**Kick-off: bench-top SCARA arm for the vocational colleges' tender**

The colleges' purchasing office wants a small four-axis SCARA arm for assembly-training benches. Pupils will pick, place and insert parts, and will write bad programs. We plan 600 arms a year. The tender scores price first, so the works cost aim is €5,000 without the controller.

**Work**
- Reach 450 mm, stroke 120 mm, 3 kg at most, pressing down with 100 N.
- Shoulder swing at least ±120°, elbow ±125°.
- One axis at a time: shoulder 400°/s, elbow 450°/s, lift 1.1 m/s, tool rotation 2,000°/s.
- Repeatability 0.05 mm to ISO 9283.
- Positive end stops on shoulder, elbow and lift. A held load must not drop when power fails.

**What it must fit**
- Benches have four M8 holes on 140 x 110 mm and two 6 mm dowels, 126 mm apart across the middle. Fixture plates 25 mm thick butt up to the arm, so down there it may reach only 20 mm past the bolt centres.
- The guard leaves 600 mm above the bench.
- The colleges' grippers clamp on an 18 mm h7 shank and need 40 mm of it. One 4 mm air tube and a five-core cable must reach them without hanging outside.
- The existing controller supplies 48 V and 500 W.
- One teacher carries the arm to its bench: 15 kg at most.
- Dry classrooms, no wash-down.

**Upkeep**
Drives must be adjusted and any back-up battery changed with the arm bolted down.

**Our side**
We are a machine shop that builds small automation. The budget covers four hardened tools at most for the whole product. Two fitters build the arms at ordinary benches, so the work must split into units that each can finish alone.

## Design

**What the joints have to carry**

The arm is longest at 450 mm. I allow 5.6 kg for the forearm and head, centred about 380 mm from the shoulder and 200 mm from the elbow. With 3 kg at the tool, the shoulder swings 3 x 0.45² + 5.6 x 0.38² = 1.4 kg m² and the elbow 3 x 0.275² + 5.6 x 0.2² = 0.45 kg m².

A size 17 strain wave reducer gives 34 N m at its peak, so the shoulder gains 34 / 1.4 = 24 rad/s² and needs 0.3 s to 400°/s. A size 14 set at the elbow gives 18 N m, or 40 rad/s². Strain wave gears also have next to no backlash, which 0.05 mm at 450 mm needs.

The lift may push or pull with 250 N at its peak. At full reach that tilts the shoulder by 250 x 0.45 = 113 N m. The arm's weight and load add about 35, so I design for 150 N m. The reducer's maker must confirm that its output bearing stands this.

**A shoulder that hangs over the fixtures**

The foot may pass the bolt centres by only 20 mm, but a shoulder for this reducer is about 90 mm across. If it stood over the foot, its axis would move back some 36 mm, and that reach would be lost over the fixtures. So the shoulder overhangs: the 173 x 142 mm foot ends 9.5 mm in front of the axis.

A motor in line under the reducer would be the simplest drive, but it would block the hollow shaft that the cables need. The 200 W motor therefore stands beside it, 80.6 mm back, and drives through a 32 to 48 tooth belt. That gives 75 to 1 in all: 400°/s takes 5,000 rpm, the motor's limit. Its 0.64 N m would give 48 N m, so the reducer, rated at 16 N m, sets the limit.

The base is a box with 5 mm walls. Above the box, the 88 mm shoulder tube sees 150,000 x 44 / 1.13 million = 5.8 MPa. Stiffness matters here, not strength.

**Forearm below, not above**

The shoulder's stack puts the upper arm's underside at 211 mm. A forearm on top of it would lift the head by 111 mm and the crown of the cable arch to about 627 mm, through the guard. Hung below, the crown is at 516 mm.

The price is that forearm and nose must clear the base when the elbow folds. The nose's underside is at 157 mm, so the base's top is held to 154 mm. Shoulder and elbow can then use ±132° and ±138°.

**An elbow with no room for a motor**

A catalogue 100 W servo is 68 mm long and the upper arm 50 mm deep. On the elbow's axis it would stand out of the lid just where the cables leave. A flat frameless motor, 50 mm across, fits inside in a housing 35 mm high. I put it 64 mm from the shoulder, where its mass hardly counts, and run a 1 to 1 belt to the elbow. Its 0.25 N m x 51 = 12.8 N m exceeds the gear's rated 5.4; the 18 N m peak asks 18 / 51 = 0.35 N m of it in short bursts.

The forearm hangs on one crossed roller bearing, 30 x 55 x 10. The lift's peak gives 250 x 0.275 = 69 N m and the weight of forearm and load about 19 more. The bearing stands 8,360 x 0.0421 / 2 = 176 N m. Neck, spindle and stop ring are 42CrMo4, because the forearm's load and every crash must pass through a 50 mm circle.

**Lift and rotation in a closed head**

One shaft cut with both screw and spline tracks, turned by two nuts, needs fewer pieces. But both nuts and their pulleys must stack on one axis, which makes the head taller and heavier at the worst place, and greased screw grooves would come down over the work. I use a 25 mm splined quill with a 12 x 20 ball screw beside it, joined at the top by a carriage.

The lift's 100 W motor drives the screw 20 to 24: 0.32 x 1.2 x 2π / 0.020 = 121 N before losses, against 100 N. At 1,100 mm/s it turns at 3,960 rpm. Its brake holds the same 121 N, against about 40 N of load and quill. Shoulder and elbow move level, so they need no brake.

Rotation needs about 8.4 to 1. In one stage from 16 teeth the large pulley would be 129 mm across, in a head 106 mm wide. Two stages, 16 to 40 and 16 to 54, fit. The 4 N m peak pulls 4 / 0.0258 = 155 N in the last belt. Set to 90 N a span, its slack side keeps 12 N.

**Cables that follow the arm**

A hose from base to head would have to span anything from 186 to 450 mm as the elbow folds. Instead nine leads pass through a 15 mm acetal sleeve in the shoulder and along the upper arm. One ends at the elbow motor's encoder, the others at a plug bracket. Seven go on from the elbow's axis in a conduit. Its elbow end turns in a ball bearing, so its arch keeps its shape. The tool's air tube and cable hang in a loop that follows the stroke, then run down the quill's 11 mm bore.

**Stops for bad programs**

Urethane pads meet a lug at ±135° on the shoulder and ±139° on the elbow. Rubber rings stop the lift 1 mm beyond each end. The shoulder's pads should take about 12 J and the elbow's 4 J, which is the loaded arm at some 240°/s. A full-speed crash at the elbow brings about 14 J, and the collar between the links has no room for a pad that takes it. At the shoulder it brings 1.4 x 7² / 2 = 34 J. So the controller must brake both joints to 200°/s ahead of their pads, whatever the program asks, which leaves 8.5 J at the shoulder and 2.7 J at the elbow. The braking starts 50° before the shoulder's pads and 45° before the elbow's. From full speed that takes 1.4 x (7² - 3.5²) / (2 x 0.87) = 30 N m and 0.45 x (7.9² - 3.5²) / (2 x 0.79) = 14 N m, against the gears' peaks of 34 and 18. The upper arm and the spread of forearm and head about their centre come on top, so the full inertias must be worked out before these distances are fixed.

The elbow's pads begin at ±139° for the base's sake. If a crash drives the elbow deep into its pad, the quill's stop collar can touch a rear corner of the base at about 146°, and pads from ±143° would yield as far as 148°. These are 53 mm³ larger, and their chamber holds 18 mm³ a degree, so they fill it 3° sooner, by 145°.

**Four hardened tools, 600 sets**

Base, both links and the head's chassis are hollow or ribbed. Die casting them would take four tools and leave none for the covers. Milling the base from solid would start from a 14 kg block. All four are sand cast in A356, with at least 1° draft outside, walls and floors mostly 4.5 to 7 mm thick, and stock only on the seats.

The tools go to the head cover, nose cover and lamp cap. Lids and plates are flat laser-cut sheet. The shoulder's hub and pulley, the quill's pulley and the head's collar are turned from 6061 bar. Motors, gears, belts and bearings are bought. The ball spline is made to order, as a catalogue nut is too long for this nose.

**Two fitters, then the teacher**

Elbow, head and shoulder drive are finished as separate units. Arm and head are then joined on by screws and dowels that fit one way only. The head's endless belts go on before the carriage closes the tops of quill and screw. Both looms come tested, and no contact is fitted on the arm.

The shoulder's motor plate hangs on two sprung shoulder screws. Its two clamp screws are reached through the connector panel's opening. The elbow's motor slides in slots under the upper arm, and the head's belts are set under the cover. The battery clips to the back of the panel, whose leads are long enough to lay it aside.

**Check against the memo**

- Reach 450 mm, stroke 120 mm: reach met, 175 + 275 mm. The stroke is drawn, but the bare tool end rises only 95 mm above the bench, less the gripper's length. The colleges must say if that is enough; a taller base has 600 - 516 = 84 mm to grow.
- 3 kg, pressing with 100 N: met for short presses by the 250 N peak. For long ones, 121 N less some 15% in screw and belt is 103 N, so the drag of seals and preload must be worked out. The shoulder's bearing awaits its maker's word.
- Swing: met, ±132° and ±138° against ±120° and ±125°.
- Speeds, one axis at a time: lift and tool rotation met, at 3,960 and 2,813 of the motors' 5,000 rpm. The shoulder's 400°/s takes all 5,000: not shown, and if a test at 48 V falls short it needs a larger motor pulley. The elbow's 450°/s takes 75 x 51 = 3,825 rpm from the flat motor: to be tested. The controller slows combined moves and heavy loads.
- Repeatability 0.05 mm: to be tested.
- End stops: drawn on all three. The lift's rings must take 4 x 1.1² / 2 = 2.4 J and the spin of screw and motor on top; whether they can is still to be worked out. Shoulder and elbow stay open: they need the controller's braking ahead of their pads. If it can't do that, pads and collar must grow. After a crash above about 240°/s the joint must be inspected; pad energies are to be tested.
- No dropped load: met by the lift's brake, 121 N against about 40.
- Bench: met, holes and dowels as asked, 16.5 of 20 mm past the bolt centres.
- Height: met, 516 of 600 mm.
- Gripper shank: met, 49 mm free for the 40 needed, with both lines inside.
- Supply: the motors run on 48 V, but the brake and lamp also need 24 V and the encoders 5 V; without 24 V the lift's brake can't open. So each arm comes with two plug-in mains supplies that stand beside the controller, 24 V 1 A and 5 V 1 A. They give 24 x 0.315 + 5 x 0.5 = 10 W, at a cost still to be counted. The brake's own 24 V runs through a contact of the controller's stop relay, so a stop cuts it along with the 48 V; the release button's lead branches off ahead of that contact and stays live. Whether the relay has a contact free is to be settled with the controller. 500 W to be tested. The motors' rated outputs already add up to 200 + 100 + 100 + 100 = 500 W before losses, so the controller must not load all four fully at once.
- Mass: 13 kg estimated, to be weighed.
- Dry classroom: met; the covers need no bellows.
- Belts and battery with the arm bolted down: met.
- Hardened tools: met, three.
- Separate units for two fitters: met.
- €5,000: not costed; to be priced before we tender. Sand castings, flat sheet lids and catalogue servos on belts serve it.

One more weak spot remains. The tool end can go 25 mm below bench level, so the controller must keep it off the bench and the foot's rear corners.

design.py (build123d, millimetres) builds the pieces and their assembly, and ends with product, the parts list, where each made piece names the folder of its shop programs. Its other words: bodies: what moves as one, the first standing still; joins: how the copies of a body hold; joints: a tree, each at 0 in the pose drawn; stops: copies that meet at the end of a range; loops: pins that close a linkage; couples: gears, screws, belts and cables; cables: drawn only; order: each copy with the way it comes from, and how far; show: about six seconds of the product at work; stands: false if it is held, hung or bolted down; mounted: what a wall, door or bench holds; yearly: how many are made in a year; spec: the ratings, loads, sizes and flows of such a product; drives: what moves each axis; tools: tool points with their payload; unit: two parts of one bought reducer or screw; tolerances: datums, sizes and fits that matter, by piece. Part 1 of 5:

FILE: design.py
"""Four-axis table-top SCARA robot: reach 450, stroke 120, 3 kg at most."""
import functools
import math

from build123d import *


# ---------------------------------------------------------------- axes
ARM_1, ARM_2 = 175, 275  # shoulder to elbow, elbow to quill
POSE_1, POSE_2, LIFTED = 120, 60, 84  # shoulder from +x, elbow from straight, quill above its lowest place
RANGE_1, RANGE_2, STROKE, RANGE_4 = 132, 138, 120, 360
J1_MARGIN, J2_MARGIN, OVERTRAVEL = 3, 1, 1  # from a range's end to its buffer: degrees at shoulder and elbow, mm on the lift
ZERO_PIN = 3  # a gauge pin through two holes holds shoulder or elbow straight while its zero is set

# ---------------------------------------------------------------- shop sizes
DRAFT, CORE_DRAFT, SHUT_OFF, CORE_PRINT = 1, 1.5, 3, 20
LEAD_IN, EDGE_BREAK = 0.5, 0.3  # chamfer at bores and spigots, and on the links' cut edges
SLIP, CLOSE, PRESS = 0.04, 0.01, 0.03  # taken off a spigot, and off one that centres a gear; added to a pressed shaft
DOWEL_PLAY, BOND = 0.02, 0.025  # a dowel's sliding hole is so much over, its pressed one under; gap for retaining compound
SEAT_OVER, K5 = 0.004, {6: (0.001, 0.006), 8: (0.001, 0.007)}  # a pressed ball bearing's seat is so much over, in the middle of ISO 286 k5
SEAT_RELIEF_W, SEAT_RELIEF, END_UNDER = 1.1, 0.1, 0.02  # the grinding wheel's run-out at its shoulder; the pulley's end beyond it is under size, so the bearings slide over it
PITCH = {2.5: 0.45, 3: 0.5, 4: 0.7, 5: 0.8, 6: 1, 8: 1.25}
CLEAR = {2.5: 2.9, 3: 3.4, 4: 4.5, 5: 5.5, 8: 9}  # ISO 273 medium
SUNK = 2.24  # ISO 10642 head, times the thread
HARNESS_D, TIE_W, TIE_T, TIE_GRIP, TIE_HOLE, TIE_SPREAD = 14.4, 3.6, 1.2, 6, 5, 9  # a tie goes round the harness and a bar 6 thick

# ---------------------------------------------------------------- belts
# pitch, back, land below the pitch line, half a tooth, groove's diameter, its centre below the pulley's rim
HTD = (3, 0.8, 0.38, ((0.35, 1.15), (0.65, 0.94), (0.88, 0.55), (0.92, 0)), 2, 0.3)  # HTD 3M
GT3 = (3, 0.89, 0.38, ((0.32, 1.08), (0.6, 0.9), (0.8, 0.56), (0.84, 0)), 1.75, 0.3)  # 3GT
BELT_NAMES = {HTD: "HTD 3M", GT3: "3GT"}
# tooth form, teeth of the belt, of the driving and of the driven pulley, width
SHOULDER_BELT = (HTD, 94, 32, 48, 9)
ELBOW_BELT = (HTD, 98, 24, 24, 6)
LIFT_BELT = (HTD, 51, 20, 24, 9)
FIRST_BELT = (HTD, 52, 16, 40, 9)
SECOND_BELT = (GT3, 110, 16, 54, 12)
PULLEY_FLANGE, PULLEY_PLAY, TOOTH_TIP, FLAT = 1.2, 1.3, 0.3, 0.5  # flange, face over the belt's width, radius of a tooth's tip, depth of a set screw's flat


def pitch_radius(form, teeth):
    return form[0] * teeth / (2 * math.pi)


@functools.cache
def centres(drive):
    """Distance between the two pulleys at which the belt is taut."""
    form, teeth, n1, n2, _ = drive
    r1, r2, span = pitch_radius(form, n1), pitch_radius(form, n2), form[0] * teeth / 2
    for _ in range(40):
        lean = math.asin((r1 - r2) / span)
        span = (form[0] * teeth - r1 * (math.pi + 2 * lean) - r2 * (math.pi - 2 * lean)) / (2 * math.cos(lean))
    return span


def polar(r, angle, about=(0, 0)):
    return about[0] + r * math.cos(math.radians(angle)), about[1] + r * math.sin(math.radians(angle))


def heading(start, end):
    return math.degrees(math.atan2(end[1] - start[1], end[0] - start[0]))


def bolt_circle(d, count, start=0):
    return [polar(d / 2, start + k * 360 / count) for k in range(count)]


def corners(x, y, about=(0, 0)):
    return [(about[0] + i * x, about[1] + j * y) for i, j in ((1, 1), (-1, 1), (-1, -1), (1, -1))]


def pair(x, y):
    return [(x, y), (x, -y)]


# ---------------------------------------------------------------- base; origin on the shoulder's axis, at the floor
FOOT_X, FOOT_HALF, FOOT_H, FOOT_R = (-163.5, 9.5), 71, 19, 16  # sizes along x and z hold at the parting, y = 0
FOOT_MIDDLE = (sum(FOOT_X) / 2, 0)
FOOT_HOLES, FOOT_CBORE, FOOT_SEAT = corners(70, 55, FOOT_MIDDLE), 14, 10  # for ISO 4762 M8
FOOT_DOWELS, FOOT_DOWEL = pair(FOOT_MIDDLE[0], 63), (6, 8)  # 6 H7
BOX_X, BOX_HALF, BOX_R = (-139.5, -26.5), 50, (15, 6, 5)  # rear corners, front corners, top edge
BOX_H = 154  # the top is set low, so that link 2 and the nose pass over it with the elbow folded
COLUMN_X, COLUMN_HALF, COLUMN_R = 7, 31, 5
SHOULDER_D, SHOULDER_Z, CONE_TOP, CONE_TIP = 88, 180, 135, (8, 77)
BASE_WALL, BASE_FILLET, SEAT_T = 5, 3, 11
BASE_PLUG, BASE_PLUG_M, BASE_PLUG_MOUTH, BASE_PLUG_SUNK = (-101, 0), 8, 9.5, 0.3
BASE_PLUG_DEPTH, BASE_PLUG_BOSS = 7.2, 8  # its thread and its boss, which ends above the motor's pulley
PAD_MIDDLE, PAD_SIZE, PAD_Y, WINDOW = (-79.5, 87), (83, 128), 58, (65, 116)  # on the far side
BOTTOM_SIZE, BOTTOM_R, BOTTOM_RECESS, BOTTOM_T = (121, 110), 12, 4.5, 2
BOTTOM_MIDDLE = (sum(BOX_X) / 2, 0)
BOTTOM_SCREWS = corners(32, 50)
J1_MOTOR = (-centres(SHOULDER_BELT), 0)
LEDGE_Z, LEDGE_D, LEDGE_H, J1_PLATE, J1_PLATE_T, J1_SLIDE = 118, 13, 15, (92, 82), TIE_GRIP, 1.5
BASE_TIE = ((J1_PLATE[0] - HARNESS_D) / 2, 17)  # on the motor's plate
J1_PLATE_SCREWS = corners(39, 34.5)
LEDGES = [(round(J1_MOTOR[0]) + x, y) for x, y in J1_PLATE_SCREWS]
CLAMP_LEDGES, GUIDE_LEDGES = LEDGES[:2], LEDGES[2:]  # only the two screws behind the window are loosened to tension the belt
GUIDE_SCREW, GUIDE_GAP, WAVE_WASHER, J1_PLATE_WAIST = (5, 8), 0.7, (10, 5.3, 0.5), (62, 5)  # a shoulder screw's shank, and the room for its spring

# connector panel, seen from outside, about its middle
PANEL_T, PANEL_DEPTH, PANEL_SCREWS = 2, 7.5, corners(37, 59) + [(37, 0), (-37, 0)]
POWER_AT, SIGNAL_AT, USER_AT, EARTH_AT, BUTTON_AT, AIR_AT = (-17, -40), (17, -40), (17, 8.5), (-24, 8.5), (19, 47), (-6, 8.5)
EARTH_WASHER = (8, 4.3, 0.5)  # DIN 6798 A, pressed flat
CELL_D, CELL_L, CELL_Y, CLIP_D, CLIP_T, CLIP_REACH = 14.5, 50.5, 30, 13.8, 1.4, 15.5  # ER14505, 14.0 at the least
CLIP_AT = (-8, CELL_Y + CLIP_REACH)
BOARD_T, BATTERY_BOARD, BATTERY_BOARD_Y, STANDOFF_H = 1.6, (58, 22), -14.5, 8
BATTERY_HOLES, BATTERY_ROW, ENCODER_PLUGS_X, SIGNAL_PLUG_X, CELL_PLUG_X = [(25, 0), (-25, 0)], 5, (15, 5, -5, -15), -9, 12  # on the board

# ---------------------------------------------------------------- servo motors
# frame, length, flange, pilot, bolt circle, holes and their thread, shaft and its length
SERVO_200 = (60, 70, 6.5, 50, 70, 4, 5, 14, 30)  # 60 mm frame
SERVO_100 = (40, 68, 5, 30, 46, 2, 4, 8, 25)  # 40 mm frame
SERVO_BRAKED = (40, 102, *SERVO_100[2:])
PLUG, POWER_NOSE, ENCODER_NOSE = (12, 9, 10), (9, 6, 5), (10.5, 4.5, 5)  # neither nose enters the other's socket
# in-line plugs, slim enough to be drawn through the shoulder and the conduit: width, height
POWER_PAIR, SIGNAL_PAIR = (8.5, 6.5), (8.5, 4.5)
PAIR_PLUG_L, PAIR_NOSE_L, PAIR_SNOUT, PAIR_SOCKET_L, PAIR_PLAY = 9, 6, 5, 12, 0.2

# ---------------------------------------------------------------- shoulder: hollow strain wave unit 17
UNIT_FLANGE, UNIT_FLANGE_T, UNIT_BODY, UNIT_DEPTH, UNIT_BORE, UNIT_SHAFT = 84, 7, 64, 28.5, 19, 24
UNIT_OUT_D, UNIT_OUT_Z, UNIT_IN_D, UNIT_IN_Z, UNIT_THREAD, J1_RATIO = 54, 20, 32, -35.5, 4.5, 50
UNIT_HOLES, OUTPUT_SCREWS, INPUT_SCREWS = bolt_circle(74, 12, 15), bolt_circle(40, 12), bolt_circle(25.5, 6)
DRUM_PINS, UNIT_SCREWS = UNIT_HOLES[5:7], UNIT_HOLES[:5] + UNIT_HOLES[7:]  # two pins beside the stop block clock the drum
DRUM_PIN, DRUM_PIN_DEPTH, DRUM_PIN_HOLE = (3, 20), 7, 3.1
INPUT_PULLEY_Z, INPUT_PULLEY_FACE, INPUT_PULLEY_WEB, INPUT_PULLEY_D = 132, 11, 4, 38
RING_D, RING_H = 91, 5
DRUM_D, DRUM_H, DRUM_WALL, DRUM_FLOOR = 90, 25, 2.5, 6
DRUM_Z, HUB_Z = SHOULDER_Z + RING_H, SHOULDER_Z + UNIT_OUT_Z
J1_STOP_W, J1_STOP_Z, J1_STOP_R, J1_BUFFER_R = 10, 22.5, 2.6, (34, 42)  # the block in the drum, and the radii between which its buffers lie
J1_BUFFER_H = J1_STOP_Z - (UNIT_FLANGE_T - RING_H + DRUM_FLOOR)
HUB_D, HUB_SPIGOT, HUB_SPIGOT_H, HUB_PILOT, LUG_R, LUG_W, LUG_Z, J1_ZERO_Z = 62, 30, 3, 0.8, 41.5, 12, (-3.3, 7.5), 3
LINK_DOWEL, HUB_DOWELS = (4, 14), [polar(22, angle) for angle in (15, 165)]  # they aren't opposite, so link 1 goes on one way only
SLEEVE_D, SLEEVE_BORE, SLEEVE_L, SLEEVE_FLANGE = 18, 15, 86, (24, 2)

# ---------------------------------------------------------------- link 1; origin on the shoulder's axis, at its seat
LINK_1_Z, LINK_1_H, LINK_1_R, EDGE_R, PAD_H = 211, 50, (44.5, 31), 2, 0.5
LINK_1_PARTING = LINK_1_H - 2.5
LINK_1_WALL, LINK_1_FLOOR, HUB_CLAMP, HUB_WELL = 5, 6.5, 5, 50
SILL_Z, SILL_R, WEB_X = 25, (33, 30, 21), (99, 145)
LINK_TIES, LINK_BUNDLE, LINK_TIE_SPREAD = pair(104.5, 17), 9.6, 6.5
TIE_HOLES = [(x, y + side * LINK_TIE_SPREAD) for x, y in LINK_TIES for side in (1, -1)]
# the bracket on the web in which the harness is broken; its places are (y, z) from its foot
BRACKET_X, BRACKET_Z, BRACKET_W, BRACKET_H, BRACKET_FOOT, BRACKET_T, BRACKET_NOTCH = 138, SILL_Z - 1.5, 52, 21.7, 12, 1, (5, 7.5)
BRACKET_SCREWS, BRACKET_SEAT = pair(-7.5, 20), (24, 53)
(INNER_Y, OUTER_Y), (LOW_ROW, HIGH_ROW) = (9, 20.5), (9.5, 18)
POWER_PLACES = [(INNER_Y, LOW_ROW), (OUTER_Y, LOW_ROW), (-OUTER_Y, LOW_ROW)]  # lift, roll, elbow
SIGNAL_PLACES = [(side * y, HIGH_ROW) for side in (1, -1) for y in (INNER_Y, OUTER_Y)]  # encoders of lift and roll, lamp, user
UNION_PLACE, UNION_M, UNION_AF, UNION_Z = (-INNER_Y, LOW_ROW), (9, 0.75), 11, (-14, 11)
LID_T, LID_RIM, LID_PLAY, LID_SCREW, PLUG_HOLE, PLUG_MOUTH = 4, 3, 0.3, (-35, 0), 10, 12
LID_SEAM, LID_TUCK = 16, 0.2  # the lid ends so far short of the elbow's axis, under the socket's rim, which stands so high
BRIDGE_T, BRIDGE_SCREWS, BRIDGE_W = 4, pair(0, 20), 32
LID_Z = LINK_1_H - LID_T

# elbow motor: frameless 50 x 8 in a housing of its own, origin at its feet
J2_MOTOR, J2_MOTOR_Z, J2_SLIDE = (ARM_1 - centres(ELBOW_BELT), 0), 7, 1.5
J2_MOTOR_SCREWS, J2_MOTOR_SUNK, SLOT_HEAD = corners(12, 20), 3.5, 8.5
CASE_D, CASE_FLATS, CASE_H, CHANNEL_W, CHANNEL_H = 62, 53, 35, 32, 11
CASE_FLOOR, CASE_WELL, TUBE_D, NOTCH_W, NOTCH_H = 14.5, 47.6, 19, 21, 8
STATOR_D, STATOR_BORE, STATOR_H, STATOR_Z, WINDING_H, ROTOR_D, ROTOR_BORE, ROTOR_H = 50, 35, 8, 19, 4, 33.8, 26, 12
B686, B608, B708, B6804 = (6, 13, 5, 8.2), (8, 22, 7, 12.5), (8, 22, 7, 12.6), (20, 32, 7, 23.8)  # bore, outside, width, inner ring
SPACER_H, SPACER_BORE, SHAFT_SPACER_BORE, LIP_D, ELBOW_BOSS, SHAFT_COLLAR = 4, 9, 6.1, 10.5, 3.5, 8
PAIR_H = 2 * B686[2] + SPACER_H
ELBOW_PULLEY_H = ELBOW_BOSS + 2 * PULLEY_FLANGE + ELBOW_BELT[4] + PULLEY_PLAY
MOTOR_BEARING_Z = 0.5 + ELBOW_PULLEY_H
TUBE_TOP = MOTOR_BEARING_Z + PAIR_H
CUP_WEB, MAGNET, MAGNET_SEAT = 4, (6, 2.5), 2  # the encoder's magnet stands proud of its seat, clear of the steel cup
ENCODER_BOARD, ENCODER_HOLES, ENCODER_PLUG_Y = (56, 36), corners(24, 14), 3.5

# ---------------------------------------------------------------- elbow: strain wave set 14 and a crossed roller bearing
SET_D, SET_W, SET_PITCH, SET_DEPTH, SET_BOSS, SET_BOSS_H, SET_BORE, SET_HUB, SET_HUB_H, J2_RATIO = 50, 6, 35.56, 18.5, 23, 3, 11, 14.6, 10, 51
SPLINE_SCREWS, SPLINE_JACKS, SPANNER_HOLES = bolt_circle(44, 6), bolt_circle(44, 2, 90), bolt_circle(44, 2, 30)  # the circular spline has two threads to pull it by
FLEX_SCREWS, FLEX_WASHER = bolt_circle(17, 6, 30), (25, 9.5, 2)
END_PLAY = 0.2  # of the input shaft's bearings, between the neck's lip and the spindle
ELBOW_BEARING, ELBOW_ROLLERS, SPINDLE_BORE = (30, 55, 10), (42.1, 3.8), 9  # crossed rollers: bore, outside, width; their circle and diameter
NECK_Z, NECK_D, NECK_CORE, NECK_PILOT, NECK_SPIGOT, NECK_CBORE, NECK_WELL, NECK_SUNK, NECK_GAP = 200, 50, 35, 17, 16, 7.5, 20, 2.5, 0.3
NECK_H, PAIR_Z, ROLLER_Z = LINK_1_Z - NECK_Z, NECK_Z + 1, NECK_Z - ELBOW_BEARING[2]
NECK_SCREWS, NECK_DOWELS, NECK_DOWEL_L = bolt_circle(24, 6), [polar(14, angle) for angle in (30, 150, 210)], 16
STOP_RING_H, STOP_RING_WALL, STOP_RING_FLOOR, J2_LUG_W, J2_STOP_R, J2_BUFFER_R, J2_ZERO_Z, J2_ZERO_TURN = 10.5, 1.5, 2.6, 6, 1.6, (18.1, 23.3), 7, -90
LOBES, LOBE_D, LOBE_TOP, LOBE_ROOT = bolt_circle(48.5, 10)[1:], 6, 1.9, 48.4  # one is left out, so the stop ring goes in one way only
GEAR_M, GEAR_THREAD_L, GEAR_ROOM, GEAR_LOCK_Z, GEAR_DIMPLE = (58, 1.5), 10, 38, 183, (3.3, 1)  # the gear's housing screws into link 2
GEAR_COVER_D, GEAR_COVER_T, GEAR_COVER_RECESS, O_RING = 58.2, 2, 2.5, (50, 1)  # the cover seats on the circular spline alone, clear of its recess's floor

# ---------------------------------------------------------------- link 2; origin on the elbow's axis, at its underside
LINK_2_Z, LINK_2_H, LINK_2_R, LINK_2_END, LINK_2_PARTING = 161, 39, (32.5, 31), 174, 2.5
ELBOW_LIP_D, ELBOW_LIP_H, ELBOW_LIP_R = 62.5, 4, 4.5  # the rounded swell about the neck
LINK_2_WALL, LINK_2_ROOF, POCKET_X, POCKET_R, COLLAR_CLAMP = 4.5, 5, 37, 8, 30
GEAR_Z = LINK_2_Z + GEAR_COVER_T  # the gear's lower face
FLEX_Z, GENERATOR_Z = GEAR_Z + SET_W + SET_DEPTH, GEAR_Z + 0.3
TRAY_T, TRAY_RECESS, TRAY_LEDGE, TRAY_SCREWS = 1.5, 3.5, 1.5, [(41, 0), (196, 0), *pair(115, 23)]
COLLAR_X, COLLAR_D, COLLAR_BORE = 166, 57, 35
COLLAR_SCREWS, COLLAR_CBORE, COLLAR_DOWELS, COLLAR_DOWEL = corners(18, 12), 10, pair(8, 20.5), (4, 24)

# ---------------------------------------------------------------- head; origin on the quill's axis, +x toward the elbow
CHASSIS_Z = 214
COLLAR_Z = LINK_2_Z + LINK_2_H + PAD_H
CHASSIS_R, CHASSIS_END, CHASSIS_T, CHASSIS_DROP, QUILL_BOSS, SCREW_BOSS = (47.2, 49.4), 85, 7, 18, 76, 30
RIB_X, RIB_Y, RIB_T, RIB_H = (5, 105), 40.5, 5, 30
SCREW_AT, SCREW_D, SCREW_LEAD, SCREW_L, SCREW_BEARING_Z = (46, 0), 12, 20, 190, -9
SCREW_LIP, LOCK_RING_M, LOCK_RING_NOSE, LOCK_RING_H, LOCK_RING_SLOT = 18, (24, 1), 3, 8.5, (3, 1.5)  # the ring that clamps the screw's bearings
COUNTER_AT, MOTOR_Y, HEAD_SLIDE = (centres(SECOND_BELT), 0), 21.5, 1.5
J3_MOTOR = (SCREW_AT[0] + math.sqrt(centres(LIFT_BELT) ** 2 - MOTOR_Y ** 2), MOTOR_Y)
J4_MOTOR = (COUNTER_AT[0] - math.sqrt(centres(FIRST_BELT) ** 2 - MOTOR_Y ** 2), -MOTOR_Y)
PILLAR_D, PILLAR_H, HEAD_PLATE_T, PLATE_SCREWS = 11, 37, 4, [(25, 13.5), (-25, 13.5)]
PILLARS = [(round(motor[0], 1) + x, side * (MOTOR_Y + y)) for motor, side in ((J3_MOTOR, 1), (J4_MOTOR, -1)) for x, y in PLATE_SCREWS]
LOW_BELT_Z, HIGH_BELT_Z = 14.35, 28.65  # middles of the belts above the chassis's underside
HOUSING_Z, HOUSING_D, HOUSING_T, HOUSING_DROP, HOUSING_LIP = 4.5, 27, 4, 17, 18
HOUSING_ARM, HOUSING_SCREWS, COUNTER_SPACER_H, COUNTER_SPACER_BORE, COUNTER_COLLAR = 11, pair(5, 24), 5.5, 8.1, 11
COUNTER_PAIR_H = 2 * B608[2] + COUNTER_SPACER_H
POSTS, POST_AF, POST_Z, POST_L, POST_M, POST_RELIEF, POST_SEAT = pair(46, 27.5), 10, 8, 152, 6, 1.5, 12
LINE_POST_TURN, LINE_POST_AF, LINE_POST_L, LINE_POST_M, LINE_POST_STUB, LINE_TIE_Z = 105, 8, 100, 5, 8, 95  # the tool's lines hang from it
LINE_POST = polar(34, LINE_POST_TURN)
GUARD_T, GUARD_X, GUARD_L, GUARD_HALF, GUARD_NECK, TAB_W, SUPPORT_T = 1, 61.2, 76, 22, 14, 10, 8
GUARD_EAR, LAMP_PLACE = (41.5, 15), (-37, -32)  # an ear holds the lamp's socket: its reach and height, and the socket's y and z
COVER_SCREWS_X, COVER_SCREW_Z, COVER_SCREW_DEPTH = (25, 80), 13, 11  # on the far side

# rotary ball spline 25, origin on its flange's seat
BUSH_D, BUSH_H, BUSH_FLANGE, BUSH_FLANGE_T, BUSH_MOUTH, NUT_D, NUT_L, NUT_TOP = 58, 22, 72, 6, 48, 42, 60, 29
BUSH_SCREWS, NUT_SCREWS = bolt_circle(65, 6, 30), bolt_circle(35, 6, 30)
BUSH_Z = CHASSIS_Z - CHASSIS_DROP
# quill, origin at its tip; tool end 18 h7
QUILL_Z, QUILL_D, TOOL_D, TOOL_L, QUILL_BORE, QUILL_SHOULDER, QUILL_L = 59, 25, 18, 60, 11, 263, 277.5
TRACKS_TURN, TOOL_FLAT = -25, (5, 20)  # a ball track on each side; the flat for the roll's zero and the tool's clamp is on the far side
STOP_COLLAR_D, STOP_COLLAR_H, STOP_SCREWS, STOP_SCREW_TURN = 38, 11, 6, 8
CIRCLIP_GROOVE, CIRCLIP_T, CIRCLIP_ROOM = (17, 1.3), 1.2, (27, 1.5)  # DIN 471 18 x 1.2, in a recess under the stop collar
BUFFER_D, BUFFER_BORE, BUFFER_H, BUFFER_SQUEEZE, BUFFER_ROOM, BUFFER_LIP, STOP_RIM_D = 38, 30.5, 6, 2.5, 41, 2.5, 28.4
QUILL_PULLEY_WEB, QUILL_PULLEY_H, QUILL_PULLEY_FACE, QUILL_PULLEY_CUP, QUILL_PULLEY_D = 3.5, 24.5, 13.5, 43, 47
QUILL_BEARING, QUILL_ROLLERS = (20, 36, 8), (27.7, 3)  # crossed rollers: bore, outside, width; their circle and diameter
CARRIAGE_BOSS, CARRIAGE_DROP, CARRIAGE_T, CARRIAGE_R, CARRIAGE_LIP, CARRIAGE_ARM = 41.5, 17.5, 7.5, 24, 29, (60, 30)
CARRIAGE_WAIST = (30.5, 8)  # from the quill's axis, and radius
CARRIAGE_SEAT = CARRIAGE_T + CARRIAGE_DROP - BUFFER_LIP
RETAINER_T, RETAINER_D, RETAINER_BORE, RETAINER_GAP, RETAINER_CIRCLE, RETAINER_TURN = 2, 49.5, 32, 0.25, (42, 4), 42
RETAINER_HOLES, RETAINER_SCREWS = bolt_circle(*RETAINER_CIRCLE, 45), bolt_circle(*RETAINER_CIRCLE, 45 + RETAINER_TURN)
SADDLE_X, SADDLE_W, SADDLE_R, SADDLE_TIE_X, AIR_TUBE = 31, 10, 10, 27.7, 4  # the retainer's arm, over which the tool's lines run
BALL_NUT_D, BALL_NUT_Z, BALL_NUT_FLANGE, BALL_NUT_SCREWS = 24, (-15.5, 9.5), (28, 3, 5), bolt_circle(31, 4, 45)
CARRIAGE_Z = QUILL_Z + QUILL_SHOULDER + CARRIAGE_SEAT  # its top face

# nose cover, origin under the blue band
NOSE_Z, NOSE_D, NOSE_H, SNOUT_D, SNOUT_H, LUG_X, LUG_HALF, LUG_DROP = 205, (99, 92), 27, 64, 48, 69.7, 18, 44
NOSE_SPIGOT, NOSE_SPIGOT_H, NOSE_SCREWS, COVER_WALL = 95.4, 7, bolt_circle(50, 3), 2.5
BAND_D, BAND_T, BAND_H, BAND_ARC = 101, 2.5, 5, 315
STOP_Z = QUILL_Z + TOOL_L + STROKE - LIFTED + OVERTRAVEL  # where the stop collar meets its buffer
SLEEVE_Z, STOP_SLEEVE_D, STOP_SLEEVE_FLANGE, STOP_SLEEVE_ROOM = NOSE_Z - SNOUT_H + COVER_WALL, 57, 4, 44

# head cover, origin at its rim over the band
COVER_Z, RIM = NOSE_Z + BAND_H, ((46, 0), (138, 5.5))
# plans: height, front circle's middle and radius, rear end, half width there, its corners' radius
SKIRT = ((-5, 0, 50.8, 138, 53, 53), (55, 0, 49.9, 137, 52, 52))
TRUNK = ((30, 0, 50.2, 114, 47, 18), (110, 2, 48.6, 111.5, 45.6, 16), (180, 7, 47, 106, 43.5, 15))
TURRET = ((130, 2, 36.5, 108, 42, 15), (185, 5.5, 33.3, 104, 41, 15))
# creases: x, height
SKIRT_EDGE = ((5, 12), (25, 20), (40, 27), (60, 35), (80, 42), (95, 47), (110, 52), (125, 54))
SKIRT_ROOT = ((5, 36), (25, 34), (40, 34), (60, 40), (78, 49), (93, 57), (105, 62))
LEDGE_EDGE = ((-45, 128), (-30, 125), (-17, 126), (-5, 129), (20, 136), (40, 145), (60, 154), (78, 162), (91, 166.5), (100, 168))
LEDGE_ROOT = ((-34, 136), (-20, 135), (-2, 138), (20, 143), (40, 150), (60, 157), (77, 164.5), (90, 168.5), (100, 170.5))
ROOF_Z, ROOF_SLOPE, CREASE_R, ROOF_R = 186, 0.1, 3.5, ((-30, 12), (45, 7), (100, 4))
LAMP_X, LAMP_Z, CROWN_X, CROWN_W, CROWN_SLOPE, SOCKET_X, SOCKET_Z = 25, 188.5, 12, 48, 24, 77.5, 180.5
LAMP_BASE, LAMP_CAP, CAP_WALL, LAMP_SPIGOT_H, LAMP_STEM, LAMP_HOLE = (39, 2), (35, 11), 1.8, 3, (16, 7), 16.25
LAMP_BOARD, LAMP_HOLES, LAMP_BORE, LAMP_LEAD, LAMP_GRIP_H = 29, [(11.5, 0), (-11.5, 0)], 10, 2, 4
LAMP_GRIP_Z = -6  # the grip sits clear under the board's plug
SUPPORT_Z = CHASSIS_Z + POST_Z + POST_L + GUARD_T

# conduit and its two sockets
SOCKET_D, SOCKET_H, SOCKET_FLOOR, SOCKET_SCREW_Z, SOCKET_STEM, SOCKET_BORE = 38, 17, 5, 11.5, (24, 9), 18  # stem M24 x 1.5
SOCKET_DROP, SOCKET_FOOT = COVER_Z + SOCKET_Z - SUPPORT_Z - SUPPORT_T, (32, 4)  # the head's socket reaches through the cover
GRIP_BORE, GRIP_H = 11, 10  # the seven leads to the head pack into 11.1; pressed into its socket, a grip closes to 10.3
SWIVEL_Z, SWIVEL_BORE, SWIVEL_FLANGE, SWIVEL_BARB, SWIVEL_SPIGOT = 2.4, 15, 3, (19.2, 6.5), 12  # the elbow's socket holds a ball bearing
CONDUIT_D, CONDUIT_ROOT, CONDUIT_BORE, CONDUIT_PITCH, CUFF_GROOVE = 26, 21.6, 18.6, 3.8, 23
ARCH = ((90.5, 446), (131, 488), (179, 502.5), (231, 489), (268, 445), (279, 379), (276, 315))  # x, height above the floor

UP = (Align.CENTER, Align.CENTER, Align.MIN)
CENTRE = [(0, 0)]


# ================================================================ features
def rise(length, angle=DRAFT):
    return length * math.tan(math.radians(angle))


def moved(points, by):
    return [(x + by[0], y + by[1]) for x, y in points]


def disc(d, z0, z1, at=CENTRE, mode=Mode.ADD):
    with Locations(*[(x, y, min(z0, z1)) for x, y in at]):
        Cylinder(d / 2, abs(z1 - z0), align=UP, mode=mode)


def bore(d, z0, z1, at=CENTRE):
    disc(d, z0, z1, at, Mode.SUBTRACT)


def cone(d0, z0, d1, z1, at=CENTRE, mode=Mode.ADD):
    (z0, d0), (z1, d1) = sorted(((z0, d0), (z1, d1)))
    with Locations(*[(x, y, z0) for x, y in at]):
        Cone(d0 / 2, d1 / 2, z1 - z0, align=UP, mode=mode)


def boss(d, top, foot, at=CENTRE, angle=CORE_DRAFT, mode=Mode.ADD):
    """A cast or moulded boss that widens from its top to its foot."""
    cone(d, top, d + 2 * rise(abs(top - foot), angle), foot, at, mode)


def countersink(d, mouth, way, at=CENTRE, small=1):
    cone(d, mouth, small, mouth + way * (d - small) / 2, at, Mode.SUBTRACT)


def seat(d, mouth, floor, at=CENTRE):
    """A fitting bore with its lead-in."""
    bore(d, mouth, floor, at)
    countersink(d + 2 * LEAD_IN, mouth, math.copysign(1, floor - mouth), at, d - 1)


def break_mouths(shape, z):
    """Chamfers the openings in the flat face at one height."""
    chamfer([e for face in shape.faces().filter_by(Plane.XY) if abs(face.center().Z - z) < 1e-3 for wire in face.inner_wires() for e in wire.edges()], EDGE_BREAK)


def tapped(m, mouth, end, at=CENTRE):
    """A blind thread; its core hole runs two pitches further."""
    bore(m, mouth, end, at)
    bore(m - PITCH[m], mouth, end + math.copysign(2 * PITCH[m], end - mouth), at)


def sunk(m, mouth, end, at=CENTRE):
    bore(CLEAR[m], mouth, end, at)
    countersink(SUNK * m, mouth, math.copysign(1, end - mouth), at)


def radial(z, angle=0):
    """A place on the z axis whose own z points outward."""
    return Location((0, 0, z), (0, 0, angle)) * Location((0, 0, 0), (0, 90, 0))


def section(*points):
    """Half a section to revolve: corners (diameter, z), with a chamfer or, if negative, a radius after them."""
    with BuildSketch(Plane.XZ) as half:
        Polygon(*[(p[0] / 2, p[1]) for p in points], align=None)
        for d, z, size in [p for p in points if len(p) == 3]:
            corner = half.vertices().sort_by_distance((d / 2, z, 0))[0]
            chamfer(corner, size) if size > 0 else fillet(corner, -size)
    return half.sketch


def bearing_seat(d, reach):
    """A shaft's corners from its shoulder at z = 0 on: the relief, the ground seat of two bearings whose far face is at reach, and the step down to the pulley's end."""
    root, start, end = d - 2 * SEAT_RELIEF, math.copysign(SEAT_RELIEF_W, reach), reach - math.copysign(EDGE_BREAK, reach)
    return [(root, 0), (root, start), (d + SEAT_OVER, start), (d + SEAT_OVER, end), (d - END_UNDER, end)]


def outline(*circles, z=0):
    """The outline that is stretched round circles (x, y, r), listed anticlockwise."""
    after = circles[1:] + circles[:1]
    ways = [math.degrees(math.atan2(b[1] - a[1], b[0] - a[0]) - math.acos((a[2] - b[2]) / math.dist(a[:2], b[:2]))) for a, b in zip(circles, after)]
    with BuildSketch(Plane.XY.offset(z)) as plan:
        with BuildLine():
            for k, (a, b) in enumerate(zip(circles, after)):
                CenterArc(a[:2], a[2], ways[k - 1], (ways[k] - ways[k - 1]) % 360)
                Line(polar(a[2], ways[k], a), polar(b[2], ways[k], b))
        make_face()
    return plan.sketch


def oblong(size, r, about=(0, 0), z=0):
    return outline(*[(x, y, r) for x, y in corners(size[0] / 2 - r, size[1] / 2 - r, about)], z=z)


def wall_boss(d, at, toward, top, foot):
    """Takes a boss out of a core; its flanks spread toward the wall."""
    extrude(outline((*at, d / 2), (*polar(d, toward, at), d), z=top), amount=foot - top, taper=-DRAFT, mode=Mode.SUBTRACT)


def slot_plans(w, slide, at, z=0):
    return [outline((x - slide, y, w / 2), (x + slide, y, w / 2), z=z) for x, y in at]


def slots(w, slide, z0, z1, at):
    """Slots along x in which a screw or boss slides each way."""
    for plan in slot_plans(w, slide, at, z0):
        extrude(plan, amount=z1 - z0, mode=Mode.SUBTRACT)


def flat(d, z0, z1):
    with Locations((d - FLAT, 0, z0)):
        Box(d, d, z1 - z0, align=UP, mode=Mode.SUBTRACT)


def level(shape, z):
    """The edges that lie wholly at one height."""
    return [e for e in shape.edges() if all(abs((e @ t).Z - z) < 1e-3 for t in (0, 0.3, 0.7, 1))]


def ring(d, inside, h):
    with BuildPart() as part:
        disc(d, 0, h)
        bore(inside, 0, h)
    return part.part


# ================================================================ base
def base_block(x0, x1, z0, z1, half, rear_r, front_r, top_r=0):
    """The near half of a block that is drawn from the sand along y."""
    with BuildPart() as block:
        with BuildSketch(Plane.XZ):
            with Locations(((x0 + x1) / 2, (z0 + z1) / 2)):
                Rectangle(x1 - x0, z1 - z0)
        extrude(amount=half, taper=DRAFT)
        for end, r in ((0, rear_r), (-1, front_r)):
            fillet(block.edges().filter_by(Axis.Z).group_by(Axis.Y)[0].sort_by(Axis.X)[end], r)
        if top_r:
            top = block.faces().sort_by(Axis.Z)[-1]
            fillet([e for e in top.edges() if e.center().Y < -1], top_r)
    return block.part


def pad_plane(y):
    return Plane((PAD_MIDDLE[0], y, PAD_MIDDLE[1]), x_dir=(-1, 0, 0), z_dir=(0, 1, 0))


@functools.cache
def base_outside(stock=0):
    """The casting's outer body; its foot runs on below the floor."""
    with BuildPart() as shoulder:
        revolve(section((0, CONE_TIP[1]), CONE_TIP, (SHOULDER_D, CONE_TOP, -8), (SHOULDER_D, SHOULDER_Z + stock), (0, SHOULDER_Z + stock)), Axis.Z, -180)
    box = base_block(*BOX_X, FOOT_H / 2, BOX_H, BOX_HALF, *BOX_R)
    column = base_block(BOX_X[0] / 2, COLUMN_X, FOOT_H / 2, CONE_TOP, COLUMN_HALF, COLUMN_R, COLUMN_R)
    with BuildPart() as half:
        for body in (box, column, shoulder.part):
            add(body)
        fillet([e for e in new_edges(box, column, shoulder.part, combined=half.part) if e.center().Y < -1 and e.center().Z > FOOT_H], BASE_FILLET)
        add(base_block(*FOOT_X, -3.5, FOOT_H, FOOT_HALF, FOOT_R, FOOT_R, EDGE_R))
        foot_top = half.faces().filter_by(lambda f: abs(f.center().Z - FOOT_H) < 2 and f.normal_at().Z > 0.99)[0]
        fillet([e for e in foot_top.edges() if -BOX_HALF - 1 < e.center().Y < -1 and BOX_X[0] - 1 < e.center().X < COLUMN_X + 1], BASE_FILLET - 0.5)
    with BuildPart() as body:
        add(half.part)
        mirror(about=Plane.XZ)
        extrude(pad_plane(BOX_HALF - 2) * oblong((PAD_SIZE[0] + 1, PAD_SIZE[1] + 1), 6.5), amount=PAD_Y - BOX_HALF + 2 + stock, taper=3)
    return body.part


@functools.cache
def base_room(stock=0):
    """What the core leaves hollow."""
    wall, seat_z = BASE_WALL, SHOULDER_Z - SEAT_T
    with BuildPart() as column:
        add(base_block(BOX_X[0] / 2, COLUMN_X - wall, FOOT_H - wall, BOX_H - wall, COLUMN_HALF - wall, 3, 3))
        fillet([e for e in column.faces().sort_by(Axis.Z)[0].edges() if e.center().Y < -1], 2)
    with BuildPart() as half:
        add(base_block(BOX_X[0] + wall, BOX_X[1] - wall, -30, BOX_H - wall, BOX_HALF - wall, BOX_R[0] - wall, 3, 2.5))
        for x, y in LEDGES[2:]:  # the motor's plate hangs under four corner bosses
            outward = math.copysign(10, x - J1_MOTOR[0])
            extrude(oblong((LEDGE_D + 22, LEDGE_D + 22), 5, (x + outward, y - 10), LEDGE_Z + 3), amount=LEDGE_H - 3, mode=Mode.SUBTRACT)
        walls = half.faces().filter_by(lambda f: f.bounding_box().size.Z > LEDGE_H)
        fillet([e for z in (LEDGE_Z + 3, LEDGE_Z + LEDGE_H) for e in level(half, z) if any(e in f.edges() for f in walls)], 2)
        add(column.part)
    with BuildPart() as room:
        add(half.part)
        mirror(about=Plane.XZ)
        revolve(section((0, CONE_TIP[1] + 12), (CONE_TIP[0] + 4, CONE_TIP[1] + 12), (SHOULDER_D - 2 * wall, CONE_TOP + 2, -8), (SHOULDER_D - 2 * wall, seat_z, -3),
                        (UNIT_BODY - 4, seat_z), (UNIT_BODY - 4, SHOULDER_Z + 25), (0, SHOULDER_Z + 25)), Axis.Z)
        extrude(pad_plane(BOX_HALF - wall - 1) * oblong(WINDOW, 6), amount=35, taper=DRAFT)
        bore(LEDGE_D, LEDGE_Z - stock, LEDGE_Z + 4, LEDGES)
        boss(16, BOX_H - BASE_PLUG_BOSS, BOX_H, [BASE_PLUG], 20, Mode.SUBTRACT)
    return room.part


def make_base():
    with BuildPart() as base:
        add(base_outside())
        add(base_room(), mode=Mode.SUBTRACT)
        split(bisect_by=Plane.XY)
        seat(UNIT_BODY, SHOULDER_Z, SHOULDER_Z - SEAT_T - 0.5)  # 64 H7 for the reducer
        tapped(3, SHOULDER_Z, SHOULDER_Z - 8, UNIT_SCREWS)
        bore(DRUM_PIN[0] - DOWEL_PLAY, SHOULDER_Z, SHOULDER_Z - DRUM_PIN_DEPTH - 0.5, DRUM_PINS)
        bore(DRUM_PIN[0] - 0.2, SHOULDER_Z, SHOULDER_Z - DRUM_PIN_DEPTH - 1.5, DRUM_PINS)
        tapped(BASE_PLUG_M, BOX_H + 1, BOX_H - BASE_PLUG_DEPTH, [BASE_PLUG])  # the belt is inspected here; the thread's end keeps the plug from falling in
        countersink(BASE_PLUG_MOUTH + 1, BOX_H + 0.5, -1, [BASE_PLUG])
        bore(CLEAR[8], 0, FOOT_H, FOOT_HOLES)
        bore(FOOT_CBORE, FOOT_SEAT, FOOT_H + 3, FOOT_HOLES)
        seat(FOOT_DOWEL[0], 0, FOOT_DOWEL[1], FOOT_DOWELS)
        bore(FOOT_DOWEL[0] - 0.2, 0, FOOT_DOWEL[1] + 1, FOOT_DOWELS)
        extrude(oblong(BOTTOM_SIZE, BOTTOM_R, BOTTOM_MIDDLE), amount=BOTTOM_RECESS, mode=Mode.SUBTRACT)
        tapped(4, BOTTOM_RECESS, BOTTOM_RECESS + 7.5, moved(BOTTOM_SCREWS, BOTTOM_MIDDLE))
        tapped(4, LEDGE_Z, LEDGE_Z + 9.5, LEDGES)
        bore(GUIDE_SCREW[0] + 0.1, LEDGE_Z, LEDGE_Z + GUIDE_SCREW[1] - J1_PLATE_T - GUIDE_GAP, GUIDE_LEDGES)
        with Locations(pad_plane(PAD_Y).location):
            tapped(4, 0, -PANEL_DEPTH, PANEL_SCREWS)
    return base.part


def make_bottom_plate():
    with BuildPart() as plate:
        extrude(oblong((BOTTOM_SIZE[0] - 1, BOTTOM_SIZE[1] - 1), BOTTOM_R), amount=BOTTOM_T)
        bore(CLEAR[4], 0, BOTTOM_T, BOTTOM_SCREWS)
    return plate.part


def make_connector_panel():
    with BuildPart() as panel:
        extrude(oblong((PAD_SIZE[0] + 1, PAD_SIZE[1]), 6), amount=PANEL_T)
        bore(CLEAR[4], 0, PANEL_T, PANEL_SCREWS)
        bore(20.3, 0, PANEL_T, [POWER_AT, SIGNAL_AT])
        bore(16.3, 0, PANEL_T, [USER_AT, BUTTON_AT])
        bore(12.3, 0, PANEL_T, [AIR_AT])
        bore(4, 0, PANEL_T, [EARTH_AT, CLIP_AT])  # self-clinching studs M4
        bore(4.2, 0, PANEL_T, moved(BATTERY_HOLES, (0, BATTERY_BOARD_Y)))  # self-clinching standoffs M3
    return panel.part


def make_battery_board():
    with BuildPart() as board:
        extrude(oblong(BATTERY_BOARD, 2), amount=BOARD_T)
        bore(3.2, 0, BOARD_T, BATTERY_HOLES)
    return board.part


def servo_holes(servo):
    return bolt_circle(servo[4], servo[5], 45)

def make_shoulder_motor_plate():
    with BuildPart() as plate:
        extrude(oblong(J1_PLATE, 6), amount=J1_PLATE_T)
        bore(SERVO_200[3] + 0.3, 0, J1_PLATE_T)
        bore(SERVO_200[6], 0, J1_PLATE_T, servo_holes(SERVO_200))
        extrude(oblong((J1_PLATE_WAIST[0], 4 * J1_PLATE_WAIST[1]), 4, (0, J1_PLATE[1] / 2 + J1_PLATE_WAIST[1])), amount=J1_PLATE_T, mode=Mode.SUBTRACT)  # clears the cell's clip
        slots(CLEAR[4], J1_SLIDE, 0, J1_PLATE_T, J1_PLATE_SCREWS[:2])
        slots(GUIDE_SCREW[0] + 0.3, J1_SLIDE, 0, J1_PLATE_T, J1_PLATE_SCREWS[2:])
        bore(TIE_HOLE, 0, J1_PLATE_T, [(BASE_TIE[0] - TIE_SPREAD, BASE_TIE[1])])
    return plate.part


def teeth(form, count, z0, z1, turn=0):
    """Round-bottomed grooves on a pulley's rim."""
    bore(form[4], z0, z1, bolt_circle(rim(form, count) - 2 * form[5], count, turn))


def rim(form, count):
    return round(2 * (pitch_radius(form, count) - form[2]), 2)


@functools.cache
def toothed_rim(form, count):
    """A pulley's plan, with the tips of its teeth rounded."""
    with BuildSketch() as plan:
        Circle(rim(form, count) / 2)
        with PolarLocations(rim(form, count) / 2 - form[5], count):
            Circle(form[4] / 2, mode=Mode.SUBTRACT)
        fillet(plan.vertices().filter_by(lambda v: abs(2 * math.hypot(v.X, v.Y) - rim(form, count)) < 0.01), TOOTH_TIP)
    return plan.sketch


def cut_teeth(form, count, z0, z1):
    extrude(Pos(0, 0, z0) * (Face(Wire.make_circle(rim(form, count))) - toothed_rim(form, count)), amount=z1 - z0, dir=(0, 0, 1), mode=Mode.SUBTRACT)


def make_shoulder_pulley():
    """48 teeth HTD 3M, screwed under the reducer's hollow input; origin at that face."""
    low, d = INPUT_PULLEY_Z - SHOULDER_Z - UNIT_IN_Z, rim(HTD, SHOULDER_BELT[3])
    top = low + INPUT_PULLEY_FACE
    with BuildPart() as pulley:
        revolve(section((UNIT_IN_D, low, LEAD_IN), (d, low), (d, top), (INPUT_PULLEY_D, top), (INPUT_PULLEY_D, 2, LEAD_IN), (UNIT_IN_D, 2, LEAD_IN), (UNIT_IN_D, 0),
                        (UNIT_BORE + 1, 0), (UNIT_BORE + 1, -INPUT_PULLEY_WEB), (UNIT_IN_D, -INPUT_PULLEY_WEB)), Axis.Z)
        cut_teeth(HTD, SHOULDER_BELT[3], low, top)
        bore(CLEAR[3], 0, -INPUT_PULLEY_WEB, INPUT_SCREWS)
    return pulley.part


def make_shoulder_ring():
    inside, h = UNIT_FLANGE + 0.2, RING_H - 0.1
    with BuildPart() as band:
        revolve(section((inside, 0, 0.3), (RING_D, 0, -1), (RING_D, h, -1), (inside, h, 0.3)), Axis.Z)
    return band.part


def drum_room(r, z):
    """The room in which the hub's lug swings: all of the drum's bore but the stop block."""
    with BuildSketch(Plane.XY.offset(z)) as plan:
        Circle(DRUM_D / 2 - DRUM_WALL)
        with Locations((-UNIT_BODY / 2 + 1, 0)):
            Rectangle(DRUM_D, J1_STOP_W, align=(Align.MAX, Align.CENTER), mode=Mode.SUBTRACT)
        fillet(plan.vertices().group_by(Axis.X)[0], r)
    return plan.sketch


def make_shoulder_drum():
    """Held by the reducer's screws; it shrouds the hub, and a block between its floor and wall ends the shoulder's travel."""
    under = UNIT_FLANGE_T - RING_H
    over, inside = under + DRUM_FLOOR, DRUM_D - 2 * DRUM_WALL
    with BuildPart() as drum:
        revolve(section((UNIT_FLANGE + 0.1, 0, LEAD_IN), (DRUM_D, 0, LEAD_IN), (DRUM_D, DRUM_H, -1.5), (inside, DRUM_H, 0.3), (inside, J1_STOP_Z), (UNIT_BODY + 0.5, J1_STOP_Z),
                        (UNIT_BODY + 0.5, under, LEAD_IN), (UNIT_FLANGE + 0.1, under)), Axis.Z)
        with Locations(radial(HUB_Z + J1_ZERO_Z - DRUM_Z)):  # for the zero pin, on the far side
            bore(ZERO_PIN + DOWEL_PLAY, 0, DRUM_D)
        extrude(drum_room(J1_STOP_R, over), amount=J1_STOP_Z - over, mode=Mode.SUBTRACT)
        bore(CLEAR[3], under, over, UNIT_SCREWS)
        bore(DRUM_PIN_HOLE, under, over, DRUM_PINS)
    return drum.part


def lug_plan(z, root=J1_STOP_R):
    """The hub with its stop lug."""
    with BuildSketch(Plane.XY.offset(z)) as plan:
        Circle(LUG_R)
        Rectangle(DRUM_D, LUG_W, align=(Align.MIN, Align.CENTER), mode=Mode.INTERSECT)
        Circle(HUB_D / 2 + 0.5)
        fillet([v for v in plan.vertices() if v.X > 0 and abs(v.Y) > 1 and math.hypot(v.X, v.Y) < LUG_R - 1], root)
    return plan.sketch


def make_shoulder_hub():
    """Between the reducer's output and link 1, whose dowels bring a blow on the stop to its lug; origin on the output's face."""
    top, spigot, (low, high) = LINK_1_Z - HUB_Z, HUB_SPIGOT - SLIP, LUG_Z
    with BuildPart() as hub:
        extrude(lug_plan(low), amount=high - low)
        disc(HUB_D, high, top)
        revolve(section((0, top), (spigot, top), (spigot, top + HUB_SPIGOT_H, LEAD_IN), (0, top + HUB_SPIGOT_H)), Axis.Z)
        bore(UNIT_BODY + 1, low, -HUB_PILOT)
        bore(UNIT_OUT_D, -HUB_PILOT, 0)
        bore(UNIT_SHAFT + 2, 0, 2)
        seat(SLEEVE_D, top + HUB_SPIGOT_H, 0)
        bore(CLEAR[3], 0, top, OUTPUT_SCREWS)
        bore(LINK_DOWEL[0] - DOWEL_PLAY, 0, top, HUB_DOWELS)
        with Locations(radial(J1_ZERO_Z)):
            bore(ZERO_PIN + DOWEL_PLAY, HUB_D / 2 + 1.5, DRUM_D)
    return hub.part


def make_cable_sleeve():
    """Keeps the harness off the spinning input; its barb snaps under the hub. Origin under its flange."""
    (flange, t), grip = SLEEVE_FLANGE, -12.2
    with BuildPart() as sleeve:
        revolve(section((SLEEVE_BORE, -SLEEVE_L, LEAD_IN), (SLEEVE_D - 0.3, -SLEEVE_L, 0.3), (SLEEVE_D - 0.3, grip - 1.5), (SLEEVE_D + 0.6, grip - 0.3), (SLEEVE_D + 0.6, grip),
                        (SLEEVE_D - SLIP, grip), (SLEEVE_D - SLIP, 0), (flange, 0), (flange, t, LEAD_IN), (SLEEVE_BORE, t, -1.5)), Axis.Z)
    return sleeve.part


def shoulder_buffer_corners():
    """From the block's flank to where the lug's flank lies as it meets the buffer."""
    (inner, outer), block, meets = J1_BUFFER_R, J1_STOP_W / 2, RANGE_1 + J1_MARGIN

    def on_block(r, gap=0):
        return polar(r, 180 - math.degrees(math.asin((block + gap) / r)))

    def on_lug(r):
        return polar(r, meets + math.degrees(math.asin(LUG_W / 2 / r)))

    return [on_lug(inner), on_lug(outer), polar(outer, (meets + 180) / 2), on_block(outer, J1_STOP_R), on_block(outer - J1_STOP_R), on_block(inner)]


def make_shoulder_buffer():
    """Urethane of 95 Shore A, 18 long; it stands on the drum's floor against the block. Origin on the shoulder's axis."""
    with BuildPart() as pad:
        with BuildSketch():
            Polygon(*shoulder_buffer_corners(), align=None)
        extrude(amount=J1_BUFFER_H)
    return pad.part


# ================================================================ link 1 and the elbow's drive
ELBOW = [(ARM_1, 0)]
J2_FEET, BRACKET_HOLES = moved(J2_MOTOR_SCREWS, J2_MOTOR), moved(BRACKET_SCREWS, (BRACKET_X, 0))


def link_1_plan(inset, z):
    return outline((0, 0, LINK_1_R[0] - inset), (ARM_1, 0, LINK_1_R[1] - inset), z=z)


def motor_pad_plan(z):
    return oblong((40, CASE_FLATS + 1), 4, J2_MOTOR, z)


def bracket_seat_plan(z):
    return oblong(BRACKET_SEAT, 5.5, (BRACKET_X - BRACKET_FOOT / 2, 0), z)


@functools.cache
def link_1_outside(stock=0):
    """The casting's outer body, with stock on its pads."""
    with BuildPart() as link:
        extrude(link_1_plan(0, LINK_1_PARTING), amount=PAD_H - LINK_1_PARTING, taper=DRAFT)
        extrude(link_1_plan(0, LINK_1_PARTING), amount=LINK_1_H - LINK_1_PARTING, taper=DRAFT)
        fillet(level(link, PAD_H) + level(link, LINK_1_H), EDGE_R)
        boss(HUB_D + 2, -stock, PAD_H + 1, CENTRE, 5)
        boss(NECK_D, -stock, PAD_H + 1, ELBOW, 5)
    return link.part


@functools.cache
def link_1_room(stock=0):
    """The core that makes it a tub, with its print on top. Thick sills and a web over the belt close its section against twisting.."""
    mouth, bridge_z, waist = link_1_plan(LINK_1_WALL - 0.3, LINK_1_H), LID_Z - BRIDGE_T, (J2_MOTOR[0] + 12, 0, SILL_R[1])
    with BuildPart() as well:
        extrude(outline((0, 0, SILL_R[0]), waist, (ARM_1, 0, SILL_R[2]), waist, z=SILL_Z), amount=LINK_1_FLOOR - SILL_Z, taper=CORE_DRAFT)
        fillet(level(well, LINK_1_FLOOR), 2.5)
        with Locations((sum(WEB_X) / 2, 0, SILL_Z - TIE_GRIP)):
            Box(WEB_X[1] - WEB_X[0], 2 * LINK_1_R[0], TIE_GRIP, align=UP, mode=Mode.SUBTRACT)
        fillet([e for e in level(well, SILL_Z - TIE_GRIP) if abs(e.center().Y) > 1], 2.5)
    with BuildPart() as room:
        extrude(mouth, amount=SILL_Z - LINK_1_H, taper=CORE_DRAFT)
        fillet(level(room, SILL_Z), 2.5)
        add(well.part)
        wall_boss(12, LID_SCREW, 180, LID_Z + stock, LINK_1_FLOOR - 1)
        for x, y in moved(BRIDGE_SCREWS, ELBOW[0]):
            wall_boss(10, (x, y), math.copysign(90, y), bridge_z - 1, LINK_1_FLOOR - 1)
        boss(9, bridge_z + stock, bridge_z - 2, moved(BRIDGE_SCREWS, ELBOW[0]), mode=Mode.SUBTRACT)
        extrude(motor_pad_plan(LINK_1_FLOOR - 1), amount=J2_MOTOR_Z + stock - LINK_1_FLOOR + 1, taper=5, mode=Mode.SUBTRACT)
        extrude(mouth, amount=CORE_PRINT, taper=5)
    return room.part


def make_link_1():
    bridge_z = LID_Z - BRIDGE_T
    with BuildPart() as link:
        add(link_1_outside())
        add(link_1_room(), mode=Mode.SUBTRACT)
        extrude(link_1_plan(LID_RIM, LID_Z), amount=LID_T, mode=Mode.SUBTRACT)
        break_mouths(link, LINK_1_H)
        tapped(5, LID_Z, LID_Z - 10, [LID_SCREW])
        tapped(3, bridge_z, bridge_z - 7, moved(BRIDGE_SCREWS, ELBOW[0]))
        bore(HUB_WELL, HUB_CLAMP, LINK_1_FLOOR + 1)
        seat(HUB_SPIGOT, 0, HUB_CLAMP)
        bore(CLEAR[3], 0, HUB_CLAMP, OUTPUT_SCREWS)
        seat(LINK_DOWEL[0] + DOWEL_PLAY, 0, LINK_1_FLOOR, HUB_DOWELS + moved(NECK_DOWELS, ELBOW[0]))
        slots(CLEAR[4], J2_SLIDE, 0, J2_MOTOR_Z, J2_FEET)
        slots(SLOT_HEAD, J2_SLIDE, 0, J2_MOTOR_SUNK, J2_FEET)
        chamfer([e for e in level(link, PAD_H) if any(math.dist(tuple(e.center())[:2], foot) < SLOT_HEAD for foot in J2_FEET)], EDGE_BREAK)
        seat(NECK_SPIGOT, 0, NECK_SUNK, ELBOW)
        bore(NECK_WELL, NECK_SUNK, LINK_1_FLOOR + 1, ELBOW)
        bore(TIE_HOLE, SILL_Z - TIE_GRIP, SILL_Z + 1, TIE_HOLES)
        extrude(bracket_seat_plan(BRACKET_Z), amount=3, mode=Mode.SUBTRACT)
        bore(3, SILL_Z - TIE_GRIP, SILL_Z, BRACKET_HOLES)
        bore(CLEAR[4], 0, NECK_SUNK, moved(NECK_SCREWS, ELBOW[0]))
        bore(NECK_CBORE, NECK_SUNK, LINK_1_FLOOR + 1, moved(NECK_SCREWS, ELBOW[0]))
    return link.part


def make_link_lid():
    """With its screw out, its wide end lifts out of the rebate and its tip slides from under the elbow's socket, which stays tight."""
    with BuildPart() as lid:
        extrude(link_1_plan(LID_RIM + LID_PLAY, 0), amount=LID_T)
        split(bisect_by=Plane.YZ.offset(ARM_1 - LID_SEAM - LID_PLAY), keep=Keep.BOTTOM)
        bore(CLEAR[5], 0, LID_T, [LID_SCREW])
        bore(PLUG_HOLE, 0, LID_T)  # the harness is drawn up through the shoulder from here
        countersink(PLUG_MOUTH, LID_T, -1)
    return lid.part


def make_lid_end():
    """Fills the rebate round the elbow's socket."""
    with BuildPart() as end:
        extrude(link_1_plan(LID_RIM + LID_PLAY, 0), amount=LID_T)
        split(bisect_by=Plane.YZ.offset(ARM_1 - LID_SEAM))
        bore(SOCKET_STEM[0] + 0.5, 0, LID_T, ELBOW)
    return end.part


def make_socket_bridge():
    """The elbow's socket screws into it and clamps the lid's end."""
    with BuildPart() as bridge:
        extrude(outline((0, -18, 6.5), (0, 0, BRIDGE_W / 2), (0, 18, 6.5), (0, 0, BRIDGE_W / 2)), amount=BRIDGE_T)
        bore(SOCKET_STEM[0], 0, BRIDGE_T)
        sunk(3, BRIDGE_T, 0, BRIDGE_SCREWS)
    return bridge.part


def window(size):
    """The opening in a sheet into which an in-line socket snaps."""
    return size[0] + PAIR_PLAY, size[1] + PAIR_PLAY


def make_plug_bracket():
    """Holds the sockets at which the base's loom meets the head's and the elbow's motor; origin under its back."""
    t, (notch, floor) = BRACKET_T, BRACKET_NOTCH
    with BuildPart() as bracket:
        with BuildSketch(Plane.XZ) as side:
            Polygon((-BRACKET_FOOT, 0), (0, 0), (0, BRACKET_H), (-t, BRACKET_H), (-t, t), (-BRACKET_FOOT, t), align=None)
            fillet(side.vertices().sort_by_distance((-t, t, 0))[0], t)
            fillet(side.vertices().sort_by_distance((0, 0, 0))[0], 2 * t)
        extrude(amount=BRACKET_W / 2, both=True)
        with BuildSketch(Plane.YZ):
            for size, places in ((POWER_PAIR, POWER_PLACES), (SIGNAL_PAIR, SIGNAL_PLACES)):
                with Locations(*places):
                    Rectangle(*window(size))
            with Locations(UNION_PLACE):
                Circle((UNION_M[0] + PAIR_PLAY) / 2)
            with Locations((0, BRACKET_H)):  # the elbow motor's leads come back through here
                SlotOverall(2 * (BRACKET_H - floor), notch, rotation=90)
        extrude(amount=-t, mode=Mode.SUBTRACT)
        bore(CLEAR[3], 0, t, BRACKET_SCREWS)
    return bracket.part


def case_plan():
    with BuildSketch() as plan:
        Circle(CASE_D / 2)
        Rectangle(CASE_D + 1, CASE_FLATS, mode=Mode.INTERSECT)
    return plan.sketch
